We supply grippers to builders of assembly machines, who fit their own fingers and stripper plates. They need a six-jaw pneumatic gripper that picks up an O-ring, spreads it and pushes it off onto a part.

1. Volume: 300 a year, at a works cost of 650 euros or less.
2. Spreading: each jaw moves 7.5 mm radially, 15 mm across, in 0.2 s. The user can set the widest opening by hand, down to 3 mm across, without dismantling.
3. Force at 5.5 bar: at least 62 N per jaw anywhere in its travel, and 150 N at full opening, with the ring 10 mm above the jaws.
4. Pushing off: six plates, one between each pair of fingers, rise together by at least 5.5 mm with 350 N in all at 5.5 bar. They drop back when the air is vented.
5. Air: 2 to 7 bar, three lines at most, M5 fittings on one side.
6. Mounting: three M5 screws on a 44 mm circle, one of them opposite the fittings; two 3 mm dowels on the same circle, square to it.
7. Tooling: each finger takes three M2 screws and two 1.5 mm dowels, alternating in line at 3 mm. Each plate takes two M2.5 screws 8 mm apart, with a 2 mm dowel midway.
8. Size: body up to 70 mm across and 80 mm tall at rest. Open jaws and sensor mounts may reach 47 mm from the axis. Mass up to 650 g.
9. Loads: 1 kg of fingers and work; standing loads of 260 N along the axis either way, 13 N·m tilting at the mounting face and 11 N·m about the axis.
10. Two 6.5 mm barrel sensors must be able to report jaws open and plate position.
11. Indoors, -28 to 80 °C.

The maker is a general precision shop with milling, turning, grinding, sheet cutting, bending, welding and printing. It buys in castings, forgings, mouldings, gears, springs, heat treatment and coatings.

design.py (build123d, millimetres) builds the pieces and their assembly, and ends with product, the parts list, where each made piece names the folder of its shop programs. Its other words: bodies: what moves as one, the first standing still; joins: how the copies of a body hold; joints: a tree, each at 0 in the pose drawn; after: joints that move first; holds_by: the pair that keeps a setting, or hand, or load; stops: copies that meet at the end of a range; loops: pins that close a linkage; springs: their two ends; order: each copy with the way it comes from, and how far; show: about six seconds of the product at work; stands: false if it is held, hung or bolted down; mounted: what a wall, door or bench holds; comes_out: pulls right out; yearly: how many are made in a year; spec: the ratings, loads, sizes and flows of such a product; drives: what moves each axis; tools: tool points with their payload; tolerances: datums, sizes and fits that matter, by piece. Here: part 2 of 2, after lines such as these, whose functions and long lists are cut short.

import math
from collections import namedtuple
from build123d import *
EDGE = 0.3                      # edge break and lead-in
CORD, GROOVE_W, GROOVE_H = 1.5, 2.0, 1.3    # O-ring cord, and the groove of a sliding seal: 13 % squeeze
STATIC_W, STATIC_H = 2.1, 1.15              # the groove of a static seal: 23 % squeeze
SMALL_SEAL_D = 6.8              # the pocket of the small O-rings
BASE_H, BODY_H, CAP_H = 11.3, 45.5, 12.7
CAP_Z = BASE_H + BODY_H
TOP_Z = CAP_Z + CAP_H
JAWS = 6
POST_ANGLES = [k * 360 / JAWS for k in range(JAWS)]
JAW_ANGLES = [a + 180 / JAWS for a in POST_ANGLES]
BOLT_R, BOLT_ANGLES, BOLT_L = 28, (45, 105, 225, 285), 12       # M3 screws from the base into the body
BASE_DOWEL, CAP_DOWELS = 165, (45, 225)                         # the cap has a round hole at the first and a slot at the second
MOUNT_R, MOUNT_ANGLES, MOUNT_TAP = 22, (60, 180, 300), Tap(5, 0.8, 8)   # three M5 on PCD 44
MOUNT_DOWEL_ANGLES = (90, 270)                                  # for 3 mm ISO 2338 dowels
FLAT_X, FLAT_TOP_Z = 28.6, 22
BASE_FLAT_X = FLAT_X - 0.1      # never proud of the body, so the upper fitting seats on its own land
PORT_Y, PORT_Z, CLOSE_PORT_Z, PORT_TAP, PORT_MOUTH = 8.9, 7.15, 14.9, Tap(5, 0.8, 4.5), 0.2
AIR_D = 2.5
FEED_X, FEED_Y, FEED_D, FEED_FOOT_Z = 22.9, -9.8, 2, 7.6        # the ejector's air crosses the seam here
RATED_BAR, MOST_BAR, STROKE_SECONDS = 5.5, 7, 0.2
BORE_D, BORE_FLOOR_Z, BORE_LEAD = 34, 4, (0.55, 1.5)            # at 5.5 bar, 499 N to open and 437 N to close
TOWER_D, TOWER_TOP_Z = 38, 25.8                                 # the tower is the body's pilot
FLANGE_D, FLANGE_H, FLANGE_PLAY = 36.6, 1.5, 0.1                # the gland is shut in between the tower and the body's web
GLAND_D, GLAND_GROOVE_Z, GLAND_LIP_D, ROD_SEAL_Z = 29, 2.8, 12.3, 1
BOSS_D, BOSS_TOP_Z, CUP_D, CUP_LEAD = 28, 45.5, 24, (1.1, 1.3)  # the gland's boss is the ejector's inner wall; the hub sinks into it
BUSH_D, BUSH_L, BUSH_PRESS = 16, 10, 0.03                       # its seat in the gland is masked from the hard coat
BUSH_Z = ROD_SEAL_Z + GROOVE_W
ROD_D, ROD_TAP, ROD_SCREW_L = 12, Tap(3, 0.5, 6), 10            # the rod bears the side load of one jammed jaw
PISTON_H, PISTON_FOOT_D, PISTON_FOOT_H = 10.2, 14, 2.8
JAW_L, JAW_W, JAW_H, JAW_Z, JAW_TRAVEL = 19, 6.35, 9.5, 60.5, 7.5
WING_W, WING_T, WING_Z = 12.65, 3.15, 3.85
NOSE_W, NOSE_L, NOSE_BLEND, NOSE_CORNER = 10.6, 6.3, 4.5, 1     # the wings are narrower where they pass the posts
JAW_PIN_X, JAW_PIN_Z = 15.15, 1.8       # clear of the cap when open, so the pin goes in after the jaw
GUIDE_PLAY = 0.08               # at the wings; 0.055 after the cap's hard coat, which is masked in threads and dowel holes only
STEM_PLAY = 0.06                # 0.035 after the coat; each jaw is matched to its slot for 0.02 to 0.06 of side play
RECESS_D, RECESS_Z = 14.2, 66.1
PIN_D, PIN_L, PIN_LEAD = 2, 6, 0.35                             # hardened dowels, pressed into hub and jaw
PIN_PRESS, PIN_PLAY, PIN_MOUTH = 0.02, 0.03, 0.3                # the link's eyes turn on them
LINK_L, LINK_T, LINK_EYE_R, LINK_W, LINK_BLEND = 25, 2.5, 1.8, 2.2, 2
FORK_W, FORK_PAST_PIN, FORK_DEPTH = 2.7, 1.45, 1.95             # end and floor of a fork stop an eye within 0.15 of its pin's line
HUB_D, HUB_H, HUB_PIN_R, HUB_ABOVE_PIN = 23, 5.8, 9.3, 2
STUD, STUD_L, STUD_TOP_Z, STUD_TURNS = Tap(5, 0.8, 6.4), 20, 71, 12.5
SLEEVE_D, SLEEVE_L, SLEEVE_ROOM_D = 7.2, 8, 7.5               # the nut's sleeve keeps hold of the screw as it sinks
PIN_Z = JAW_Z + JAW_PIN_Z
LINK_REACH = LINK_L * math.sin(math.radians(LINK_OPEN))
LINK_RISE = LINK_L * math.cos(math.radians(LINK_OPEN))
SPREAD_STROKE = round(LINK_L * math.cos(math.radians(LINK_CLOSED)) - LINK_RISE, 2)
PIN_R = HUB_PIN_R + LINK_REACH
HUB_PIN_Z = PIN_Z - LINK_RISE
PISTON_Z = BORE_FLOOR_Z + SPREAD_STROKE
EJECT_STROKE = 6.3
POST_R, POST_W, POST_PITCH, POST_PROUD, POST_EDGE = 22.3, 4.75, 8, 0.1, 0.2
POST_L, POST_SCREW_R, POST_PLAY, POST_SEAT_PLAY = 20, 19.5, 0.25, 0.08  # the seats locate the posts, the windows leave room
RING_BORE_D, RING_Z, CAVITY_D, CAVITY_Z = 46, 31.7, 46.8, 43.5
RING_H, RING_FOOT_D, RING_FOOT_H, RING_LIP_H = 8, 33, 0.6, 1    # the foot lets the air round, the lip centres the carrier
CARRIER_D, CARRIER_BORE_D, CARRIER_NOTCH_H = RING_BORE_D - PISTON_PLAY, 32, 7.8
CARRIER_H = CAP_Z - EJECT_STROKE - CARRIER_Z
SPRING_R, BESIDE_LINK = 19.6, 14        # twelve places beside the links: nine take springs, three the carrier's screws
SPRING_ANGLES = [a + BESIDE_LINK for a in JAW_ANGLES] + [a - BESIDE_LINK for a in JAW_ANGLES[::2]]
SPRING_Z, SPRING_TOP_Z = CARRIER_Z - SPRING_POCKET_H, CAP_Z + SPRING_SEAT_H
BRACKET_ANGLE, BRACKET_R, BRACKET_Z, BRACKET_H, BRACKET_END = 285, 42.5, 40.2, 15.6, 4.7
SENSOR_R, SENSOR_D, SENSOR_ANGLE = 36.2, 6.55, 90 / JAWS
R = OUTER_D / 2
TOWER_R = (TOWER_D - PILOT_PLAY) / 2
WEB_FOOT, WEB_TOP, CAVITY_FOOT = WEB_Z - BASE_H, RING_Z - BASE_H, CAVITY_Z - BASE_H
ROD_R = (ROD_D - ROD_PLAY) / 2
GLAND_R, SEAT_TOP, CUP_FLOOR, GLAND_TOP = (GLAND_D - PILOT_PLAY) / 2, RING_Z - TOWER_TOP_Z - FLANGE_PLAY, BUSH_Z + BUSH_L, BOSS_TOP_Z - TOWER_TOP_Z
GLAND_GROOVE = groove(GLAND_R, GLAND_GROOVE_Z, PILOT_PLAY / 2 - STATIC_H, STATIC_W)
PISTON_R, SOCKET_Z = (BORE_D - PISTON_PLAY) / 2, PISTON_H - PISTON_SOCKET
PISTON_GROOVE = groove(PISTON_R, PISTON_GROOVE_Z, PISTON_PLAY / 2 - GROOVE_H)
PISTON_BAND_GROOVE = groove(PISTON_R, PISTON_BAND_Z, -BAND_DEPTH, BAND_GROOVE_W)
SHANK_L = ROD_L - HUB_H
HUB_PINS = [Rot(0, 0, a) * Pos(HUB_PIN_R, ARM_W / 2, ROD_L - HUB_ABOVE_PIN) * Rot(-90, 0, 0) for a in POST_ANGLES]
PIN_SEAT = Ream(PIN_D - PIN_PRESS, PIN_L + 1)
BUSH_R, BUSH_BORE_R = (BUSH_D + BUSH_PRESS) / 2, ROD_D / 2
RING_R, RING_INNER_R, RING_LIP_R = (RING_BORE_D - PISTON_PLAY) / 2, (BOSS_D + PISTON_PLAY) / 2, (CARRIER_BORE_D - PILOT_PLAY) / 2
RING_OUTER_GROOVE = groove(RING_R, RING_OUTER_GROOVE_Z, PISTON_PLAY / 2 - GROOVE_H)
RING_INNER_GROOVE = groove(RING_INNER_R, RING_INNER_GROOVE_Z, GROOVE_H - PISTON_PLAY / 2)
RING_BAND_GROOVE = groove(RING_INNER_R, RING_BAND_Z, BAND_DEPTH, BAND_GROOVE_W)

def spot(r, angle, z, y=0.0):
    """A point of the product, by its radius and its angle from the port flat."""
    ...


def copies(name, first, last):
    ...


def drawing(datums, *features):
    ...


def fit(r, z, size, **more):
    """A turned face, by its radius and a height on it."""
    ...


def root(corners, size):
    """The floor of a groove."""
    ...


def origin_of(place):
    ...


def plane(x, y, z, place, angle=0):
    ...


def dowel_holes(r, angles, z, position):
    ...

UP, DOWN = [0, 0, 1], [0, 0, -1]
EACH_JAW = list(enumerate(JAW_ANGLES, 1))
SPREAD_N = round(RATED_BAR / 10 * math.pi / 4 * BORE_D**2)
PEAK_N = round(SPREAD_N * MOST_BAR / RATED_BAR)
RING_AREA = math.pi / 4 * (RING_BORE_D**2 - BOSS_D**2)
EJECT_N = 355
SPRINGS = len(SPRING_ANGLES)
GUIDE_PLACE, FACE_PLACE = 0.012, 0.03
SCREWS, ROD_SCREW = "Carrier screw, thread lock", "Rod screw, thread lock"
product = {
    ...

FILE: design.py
    "joints": [
        {"name": "spread", "type": "slide", "on": "frame", "moves": "piston", "at": [0, 0, PISTON_Z], "axis": UP, "range": [-SPREAD_STROKE, 0]},
        {"name": "eject", "type": "slide", "on": "frame", "moves": "ejector", "at": [0, 0, RING_Z], "axis": UP, "range": [0, EJECT_STROKE]},
        *[{"name": f"link {n}", "type": "hinge", "on": "piston", "moves": f"link {n}", "at": spot(HUB_PIN_R, a, HUB_PIN_Z), "axis": spot(1, a + 90, 0)} for n, a in EACH_JAW],
        *[{"name": f"jaw {n}", "type": "slide", "on": "frame", "moves": f"jaw {n}", "at": spot(PIN_R, a, PIN_Z), "axis": spot(1, a, 0), "range": [-JAW_TRAVEL, 0]} for n, a in EACH_JAW],
        {"name": "set opening", "type": "screw", "on": "frame", "moves": "stroke screw", "at": [0, 0, CAP_Z], "axis": UP, "pitch": STUD.pitch,
         "range": [-360 * STUD_TURNS, 0], "after": {"spread": -SPREAD_STROKE, "unlock": 360 * STUD_TURNS + 90}, "holds_by": ["Lock nut-1", "Guide cap-1"]},
        # The nut is run back up the screw by as much as the screw is to sink
        {"name": "unlock", "type": "screw", "on": "stroke screw", "moves": "lock nut", "at": [0, 0, RECESS_Z], "axis": UP, "pitch": STUD.pitch,
         "range": [0, 360 * math.ceil((STUD_TOP_Z - RECESS_Z + SLEEVE_L) / STUD.pitch)], "comes_out": True},
    ],
    "loops": [{"between": [f"link {n}", f"jaw {n}"], "at": spot(PIN_R, a, PIN_Z), "axis": spot(1, a + 90, 0)} for n, a in EACH_JAW],
    "stops": [
        {"joint": "spread", "at": 0, "between": ["Piston rod-1", "Stroke screw-1"]},        # at the widest setting
        {"joint": "spread", "at": -SPREAD_STROKE, "between": ["Spreading piston-1", "Base-1"]},
        {"joint": "eject", "at": 0, "between": ["Ejector piston-1", "Body-1"]},
        {"joint": "eject", "at": EJECT_STROKE, "between": ["Ejector carrier-1", "Guide cap-1"]},
        {"joint": "unlock", "at": 0, "between": ["Lock nut-1", "Guide cap-1"]},
    ],
    "springs": [{"copy": f"Return spring-{n}", "from": ["ejector", spot(SPRING_R, a, SPRING_Z)], "to": ["frame", spot(SPRING_R, a, SPRING_TOP_Z)]}
                for n, a in enumerate(SPRING_ANGLES, 1)],
    "drives": [
        {"joint": "spread", "by": ["Base-1", "Spreading piston-1"], "rated": SPREAD_N, "peak": PEAK_N, "speed": round(SPREAD_STROKE / STROKE_SECONDS)},
        {"joint": "eject", "by": ["Body-1", "Ejector piston-1"], "rated": EJECT_N, "peak": EJECT_N + round((MOST_BAR - RATED_BAR) / 10 * RING_AREA),
         "speed": round(EJECT_STROKE / STROKE_SECONDS)},
    ],
    "tools": [{"on": "Jaw-1", "at": spot(PIN_R - JAW_PIN_X + JAW_L / 2, JAW_ANGLES[0], JAW_Z + JAW_H), "payload_kg": 1}],
    "order": [
        {"put": ["Body-1"]},
        {"put": copies("Housing dowel", 2, 3), "from": UP, "travel": 6},
        {"group": "ejector", "steps": [
            {"put": ["Ejector carrier-1"]},
            {"group": "target", "steps": [
                {"put": [f"Ejector post-{JAWS}"]},
                {"put": ["Sensor magnet-1"], "from": DOWN, "travel": 8}]},
            {"put": ["@target"], "from": UP, "travel": 4},
            {"put": copies("Ejector post", 1, JAWS - 1), "from": UP, "travel": 4},
            {"put": copies(SCREWS, 1, JAWS), "from": DOWN, "travel": 20},
            {"group": "ring", "steps": [
                {"put": ["Ejector piston-1"]},
                {"put": ["Ejector guide ring-1"], "from": UP, "travel": 7},
                {"put": ["Ejector seal-1", "Boss seal-1"], "from": DOWN, "travel": 6}]},
            {"put": ["@ring"], "from": DOWN, "travel": 4},
            {"put": copies(SCREWS, JAWS + 1, 9), "from": UP, "travel": 40}]},
        {"put": ["@ejector"], "from": UP, "travel": 32},
        {"put": copies("Return spring", 1, SPRINGS), "from": UP, "travel": 36},
        # The head is pinned together in a nest, jaws open. Each link drops through its slot into the hub's fork and on to the step's edge;
        # its jaw slides in until the end of its fork meets the eye, and is pinned. The jaw is then drawn out 2 mm, so that the punch
        # clears the cap, staked, stoned flush and pushed back. The hub's pin goes in last.
        {"group": "head", "steps": [
            {"put": ["Guide cap-1"]},
            {"put": ["Stroke screw-1"], "from": UP, "travel": 22},
            {"put": ["Lock nut-1"], "from": UP, "travel": 14},
            {"put": ["Piston rod-1"], "from": DOWN, "travel": 8},
            *[step for n, a in EACH_JAW for step in (
                {"put": [f"Link-{n}"], "from": UP, "travel": 20},
                {"put": [f"Jaw-{n}"], "from": spot(1, a, 0), "travel": 20},
                {"put": [f"Link pin-{JAWS + n}"], "from": spot(1, a + 90, 0), "travel": 12},
                {"put": [f"Link pin-{n}"], "from": spot(1, a + 90, 0), "travel": 36})]]},
        {"put": ["@head"], "from": UP, "travel": 52},           # the posts find their windows before the springs enter the cap's groove
        {"put": copies("Cap screw", 1, JAWS), "from": DOWN, "travel": 52},
        {"group": "gland", "steps": [
            {"put": ["Gland-1"]},
            {"put": ["Rod seal-1"], "from": UP, "travel": 20},
            {"put": ["Rod bush-1"], "from": UP, "travel": 18},
            {"put": ["Gland seal-1"], "from": UP, "travel": 18}]},
        {"put": ["@gland"], "from": DOWN, "travel": 36},
        {"group": "piston", "steps": [
            {"put": ["Spreading piston-1"]},
            {"put": ["Small seal-2"], "from": UP, "travel": 7},
            {"put": ["Piston seal-1"], "from": UP, "travel": 6},
            {"put": ["Piston guide ring-1"], "from": DOWN, "travel": 8}]},
        {"put": ["@piston"], "from": DOWN, "travel": 16},
        {"put": [f"{ROD_SCREW}-1"], "from": DOWN, "travel": 16},
        {"put": ["Tower seal-1", "Small seal-1"], "from": DOWN, "travel": 4},
        {"group": "base", "steps": [
            {"put": ["Base-1"]},
            {"put": ["Housing dowel-1"], "from": UP, "travel": 20}]},
        {"put": ["@base"], "from": DOWN, "travel": 18},
        {"put": copies("Housing screw", 1, len(BOLT_ANGLES)), "from": DOWN, "travel": 18},
        {"put": ["Sensor bracket-1"], "from": spot(1, BRACKET_ANGLE, 0), "travel": 12},
        {"put": ["Bracket screw-1"], "from": spot(1, BRACKET_ANGLE, 0), "travel": 18},
        *[{"put": [f"Sensor clamp screw-{n}"], "from": spot(1, BRACKET_ANGLE + a, 0), "travel": 5} for n, a in ((1, SENSOR_ANGLE), (2, -SENSOR_ANGLE))],
        {"put": ["Label-1"], "from": spot(1, 0, 0), "travel": 5},
    ],
    "show": [{"move": {joint: to}, "seconds": 0.75} for _ in range(2) for joint, to in (("spread", -SPREAD_STROKE), ("spread", 0), ("eject", EJECT_STROKE), ("eject", 0))],
    "stands": False, "mounted": ["Base-1"],         # bolted to an arm or a slide by its base
    "tolerances": {                                 # sizes hold before the coat
        "Base": drawing([[-R + 1, 0, BASE_H], [-TOWER_R, 0, CLOSE_PORT_Z]],
                        fit(BORE_D / 2, CLOSE_PORT_Z, "H8", ra=0.8, position=0.02), fit(TOWER_R, CLOSE_PORT_Z, "h7"),
                        plane(-BORE_D / 2 - 1, 0, TOWER_TOP_Z, FACE_PLACE), plane(BASE_FLAT_X, 0, 2, FACE_PLACE),
                        *dowel_holes(BOLT_R, [BASE_DOWEL], BASE_H - 2, 0.05), *dowel_holes(MOUNT_R, MOUNT_DOWEL_ANGLES, 2, 0.026)),
        "Body": drawing([[-R + 1, 0, 0], [-TOWER_D / 2, 0, WEB_FOOT / 2]],
                        fit(TOWER_D / 2, WEB_FOOT / 2, "H7"), fit(GLAND_D / 2, WEB_TOP - 1, "H7", ra=0.8, position=0.03),
                        fit(RING_BORE_D / 2, WEB_TOP + EJECT_STROKE, "H8", ra=0.8, position=0.04),
                        plane(-TOWER_D / 2 - 1, 0, STATIC_H, FACE_PLACE), plane(FEED_X, FEED_Y - AIR_D, STATIC_H, FACE_PLACE),
                        plane(-TOWER_D / 2 + 1, 0, WEB_FOOT, FACE_PLACE), plane(FLAT_X, PORT_Y, 2, FACE_PLACE),
                        *dowel_holes(BOLT_R, CAP_DOWELS, BODY_H - 2, 0.05)),
        "Guide cap": drawing([[-R + 1, 0, 0], [-R, 0, 1]], *dowel_holes(BOLT_R, CAP_DOWELS[:1], 2, 0.05),
                             *[plane(POST_R, side * (JAW_W + STEM_PLAY) / 2, PIN_Z - CAP_Z, GUIDE_PLACE, a) for a in JAW_ANGLES for side in (1, -1)],
                             *[plane(POST_R, NOSE_W / 2, JAW_Z + WING_Z + z - CAP_Z, GUIDE_PLACE, a) for a in JAW_ANGLES for z in (-GUIDE_PLAY / 2, WING_T + GUIDE_PLAY / 2)]),
        "Jaw": drawing([[JAW_L / 2, NOSE_W / 2, WING_Z], [JAW_L / 2, -JAW_W / 2, JAW_H - 1], [JAW_L, 0, JAW_H / 2]],
                       *[plane(JAW_L / 2, side * JAW_W / 2, z, GUIDE_PLACE) for side in (1, -1) for z in (JAW_PIN_Z, JAW_H - 1)],
                       plane(JAW_L / 2, NOSE_W / 2, WING_Z + WING_T, GUIDE_PLACE),
                       {"at": [JAW_PIN_X, (FORK_W + 1) / 2, JAW_PIN_Z], "d": PIN_SEAT.d, "size": "H7", "position": 0.04}),
        "Link": drawing([[LINK_L / 2, 0, 0], [0, (PIN_D + PIN_PLAY) / 2, LINK_T / 2]],
                        *[{"at": [x, 0, LINK_T / 2], "d": PIN_D + PIN_PLAY, "size": "H7", "position": 0.04} for x in (0, LINK_L)]),
        "Piston rod": drawing([[-ROD_R + 1.5, 0, 0], [-ROD_R, 0, SHANK_L / 2]], fit(ROD_R, SHANK_L / 2, "h6", ra=0.4),
                              *[{"at": origin_of(p * Pos(0, 0, -1)), "d": PIN_SEAT.d, "size": "H7", "position": 0.04} for p in HUB_PINS]),
        "Spreading piston": drawing([[-ROD_R + 1, 0, SOCKET_Z], [-ROD_D / 2, 0, SOCKET_Z + 2]],
                                    fit(ROD_D / 2, SOCKET_Z + 2, "H7"), fit(PISTON_R, PISTON_H - 0.7, "h9"), root(PISTON_GROOVE, "h8"), root(PISTON_BAND_GROOVE, "h8"),
                                    plane(-SMALL_SEAL_D / 2 + 1, 0, SOCKET_Z - STATIC_H, FACE_PLACE)),
        "Gland": drawing([[-GLAND_R, 0, 0], [-GLAND_R, 0, FLANGE_H + 0.5]],
                         fit(GLAND_R, FLANGE_H + 0.5, "h7"), fit(BOSS_D / 2, CUP_FLOOR, "h8", ra=0.8, position=0.02), root(GLAND_GROOVE, "h9"),
                         fit(ROD_R + GROOVE_H, ROD_SEAL_Z + 1, "H8"), fit(BUSH_D / 2, BUSH_Z + BUSH_L / 2, "JS7", position=0.02),
                         plane(-GLAND_R - 1, 0, FLANGE_H, FACE_PLACE)),
        "Rod bush": drawing([[-BUSH_R + 1, 0, 0], [-BUSH_R, 0, BUSH_L / 2]], fit(BUSH_R, BUSH_L / 2, "js7"), fit(BUSH_BORE_R, BUSH_L / 2, "H7", ra=0.8)),
        "Ejector piston": drawing([[-SPRING_R, 0, RING_H], [-RING_R, 0, RING_H - 2]],
                                  fit(RING_R, RING_H - 2, "h9"), fit(RING_INNER_R, RING_H - 0.7, "H9"), fit(RING_LIP_R, RING_H + EDGE, "h8"),
                                  root(RING_OUTER_GROOVE, "h8"), root(RING_INNER_GROOVE, "H8"), root(RING_BAND_GROOVE, "H8")),
        "Ejector carrier": drawing([[-CARRIER_D / 2 + 0.5, 0, 0], [-CARRIER_BORE_D / 2, 0, 1]], fit(CARRIER_BORE_D / 2, 1, "H8"), fit(CARRIER_D / 2, 1, "h9"),
                                   *[plane(SPRING_R, side * (POST_W + POST_SEAT_PLAY) / 2, CARRIER_H - EDGE, 0.02, a) for a in POST_ANGLES for side in (1, -1)]),
        "Ejector post": drawing([[0, 0, 0], [0, -POST_W / 2, POST_L / 2]], *[plane(0, side * POST_W / 2, POST_L / 2, GUIDE_PLACE) for side in (1, -1)]),
    },
    "spec": {
        "grams": 580,
        "celsius": [-28, 80],
        "mates": [["Base-1", "M5"], ["Base-1", f"PCD {2 * MOUNT_R}"], ["Body-1", "M5"]],
        "work": [{"drive": "spread", "by": "fluid", "out": "jaw 1", "travel": JAW_TRAVEL, "newtons": 62, "rated": SPREAD_N}],
        "loads": [{"on": "Guide cap-1", "newtons": 260, "way": DOWN}, {"on": "Guide cap-1", "newtons": 260, "way": UP},
                  {"on": "Guide cap-1", "newtons": round(13000 / TOP_Z), "way": [1, 0, 0]},        # 13 N m on the mounting face
                  {"on": "Jaw-1", "newtons": round(PEAK_N / JAWS * LINK_REACH / LINK_RISE), "way": spot(-1, JAW_ANGLES[0], 0)},    # open, at 7 bar
                  {"on": "Jaw-1", "newtons": round(11000 / JAWS / PIN_R), "way": spot(1, JAW_ANGLES[0] + 90, 0)},      # its share of 11 N m
                  {"in": "Base-1", "bar": MOST_BAR}, {"in": "Body-1", "bar": MOST_BAR}],
        "flows": [
            {"of": "air", "bar": MOST_BAR, "bore": 2, "in": spot(FLAT_X - 1, 0, PORT_Z, PORT_Y), "out": spot(10, 180, PORT_Z)},
            {"of": "air", "bar": MOST_BAR, "bore": 1, "in": spot(FLAT_X - 1, 0, CLOSE_PORT_Z), "out": spot(10, 180, (PISTON_Z + PISTON_H + TOWER_TOP_Z) / 2)},
            {"of": "air", "bar": MOST_BAR, "bore": 1.5, "in": spot(FLAT_X - 1, 0, PORT_Z, -PORT_Y), "out": spot(SPRING_R, 180, RING_Z + RING_FOOT_H / 2)}],
    },
}
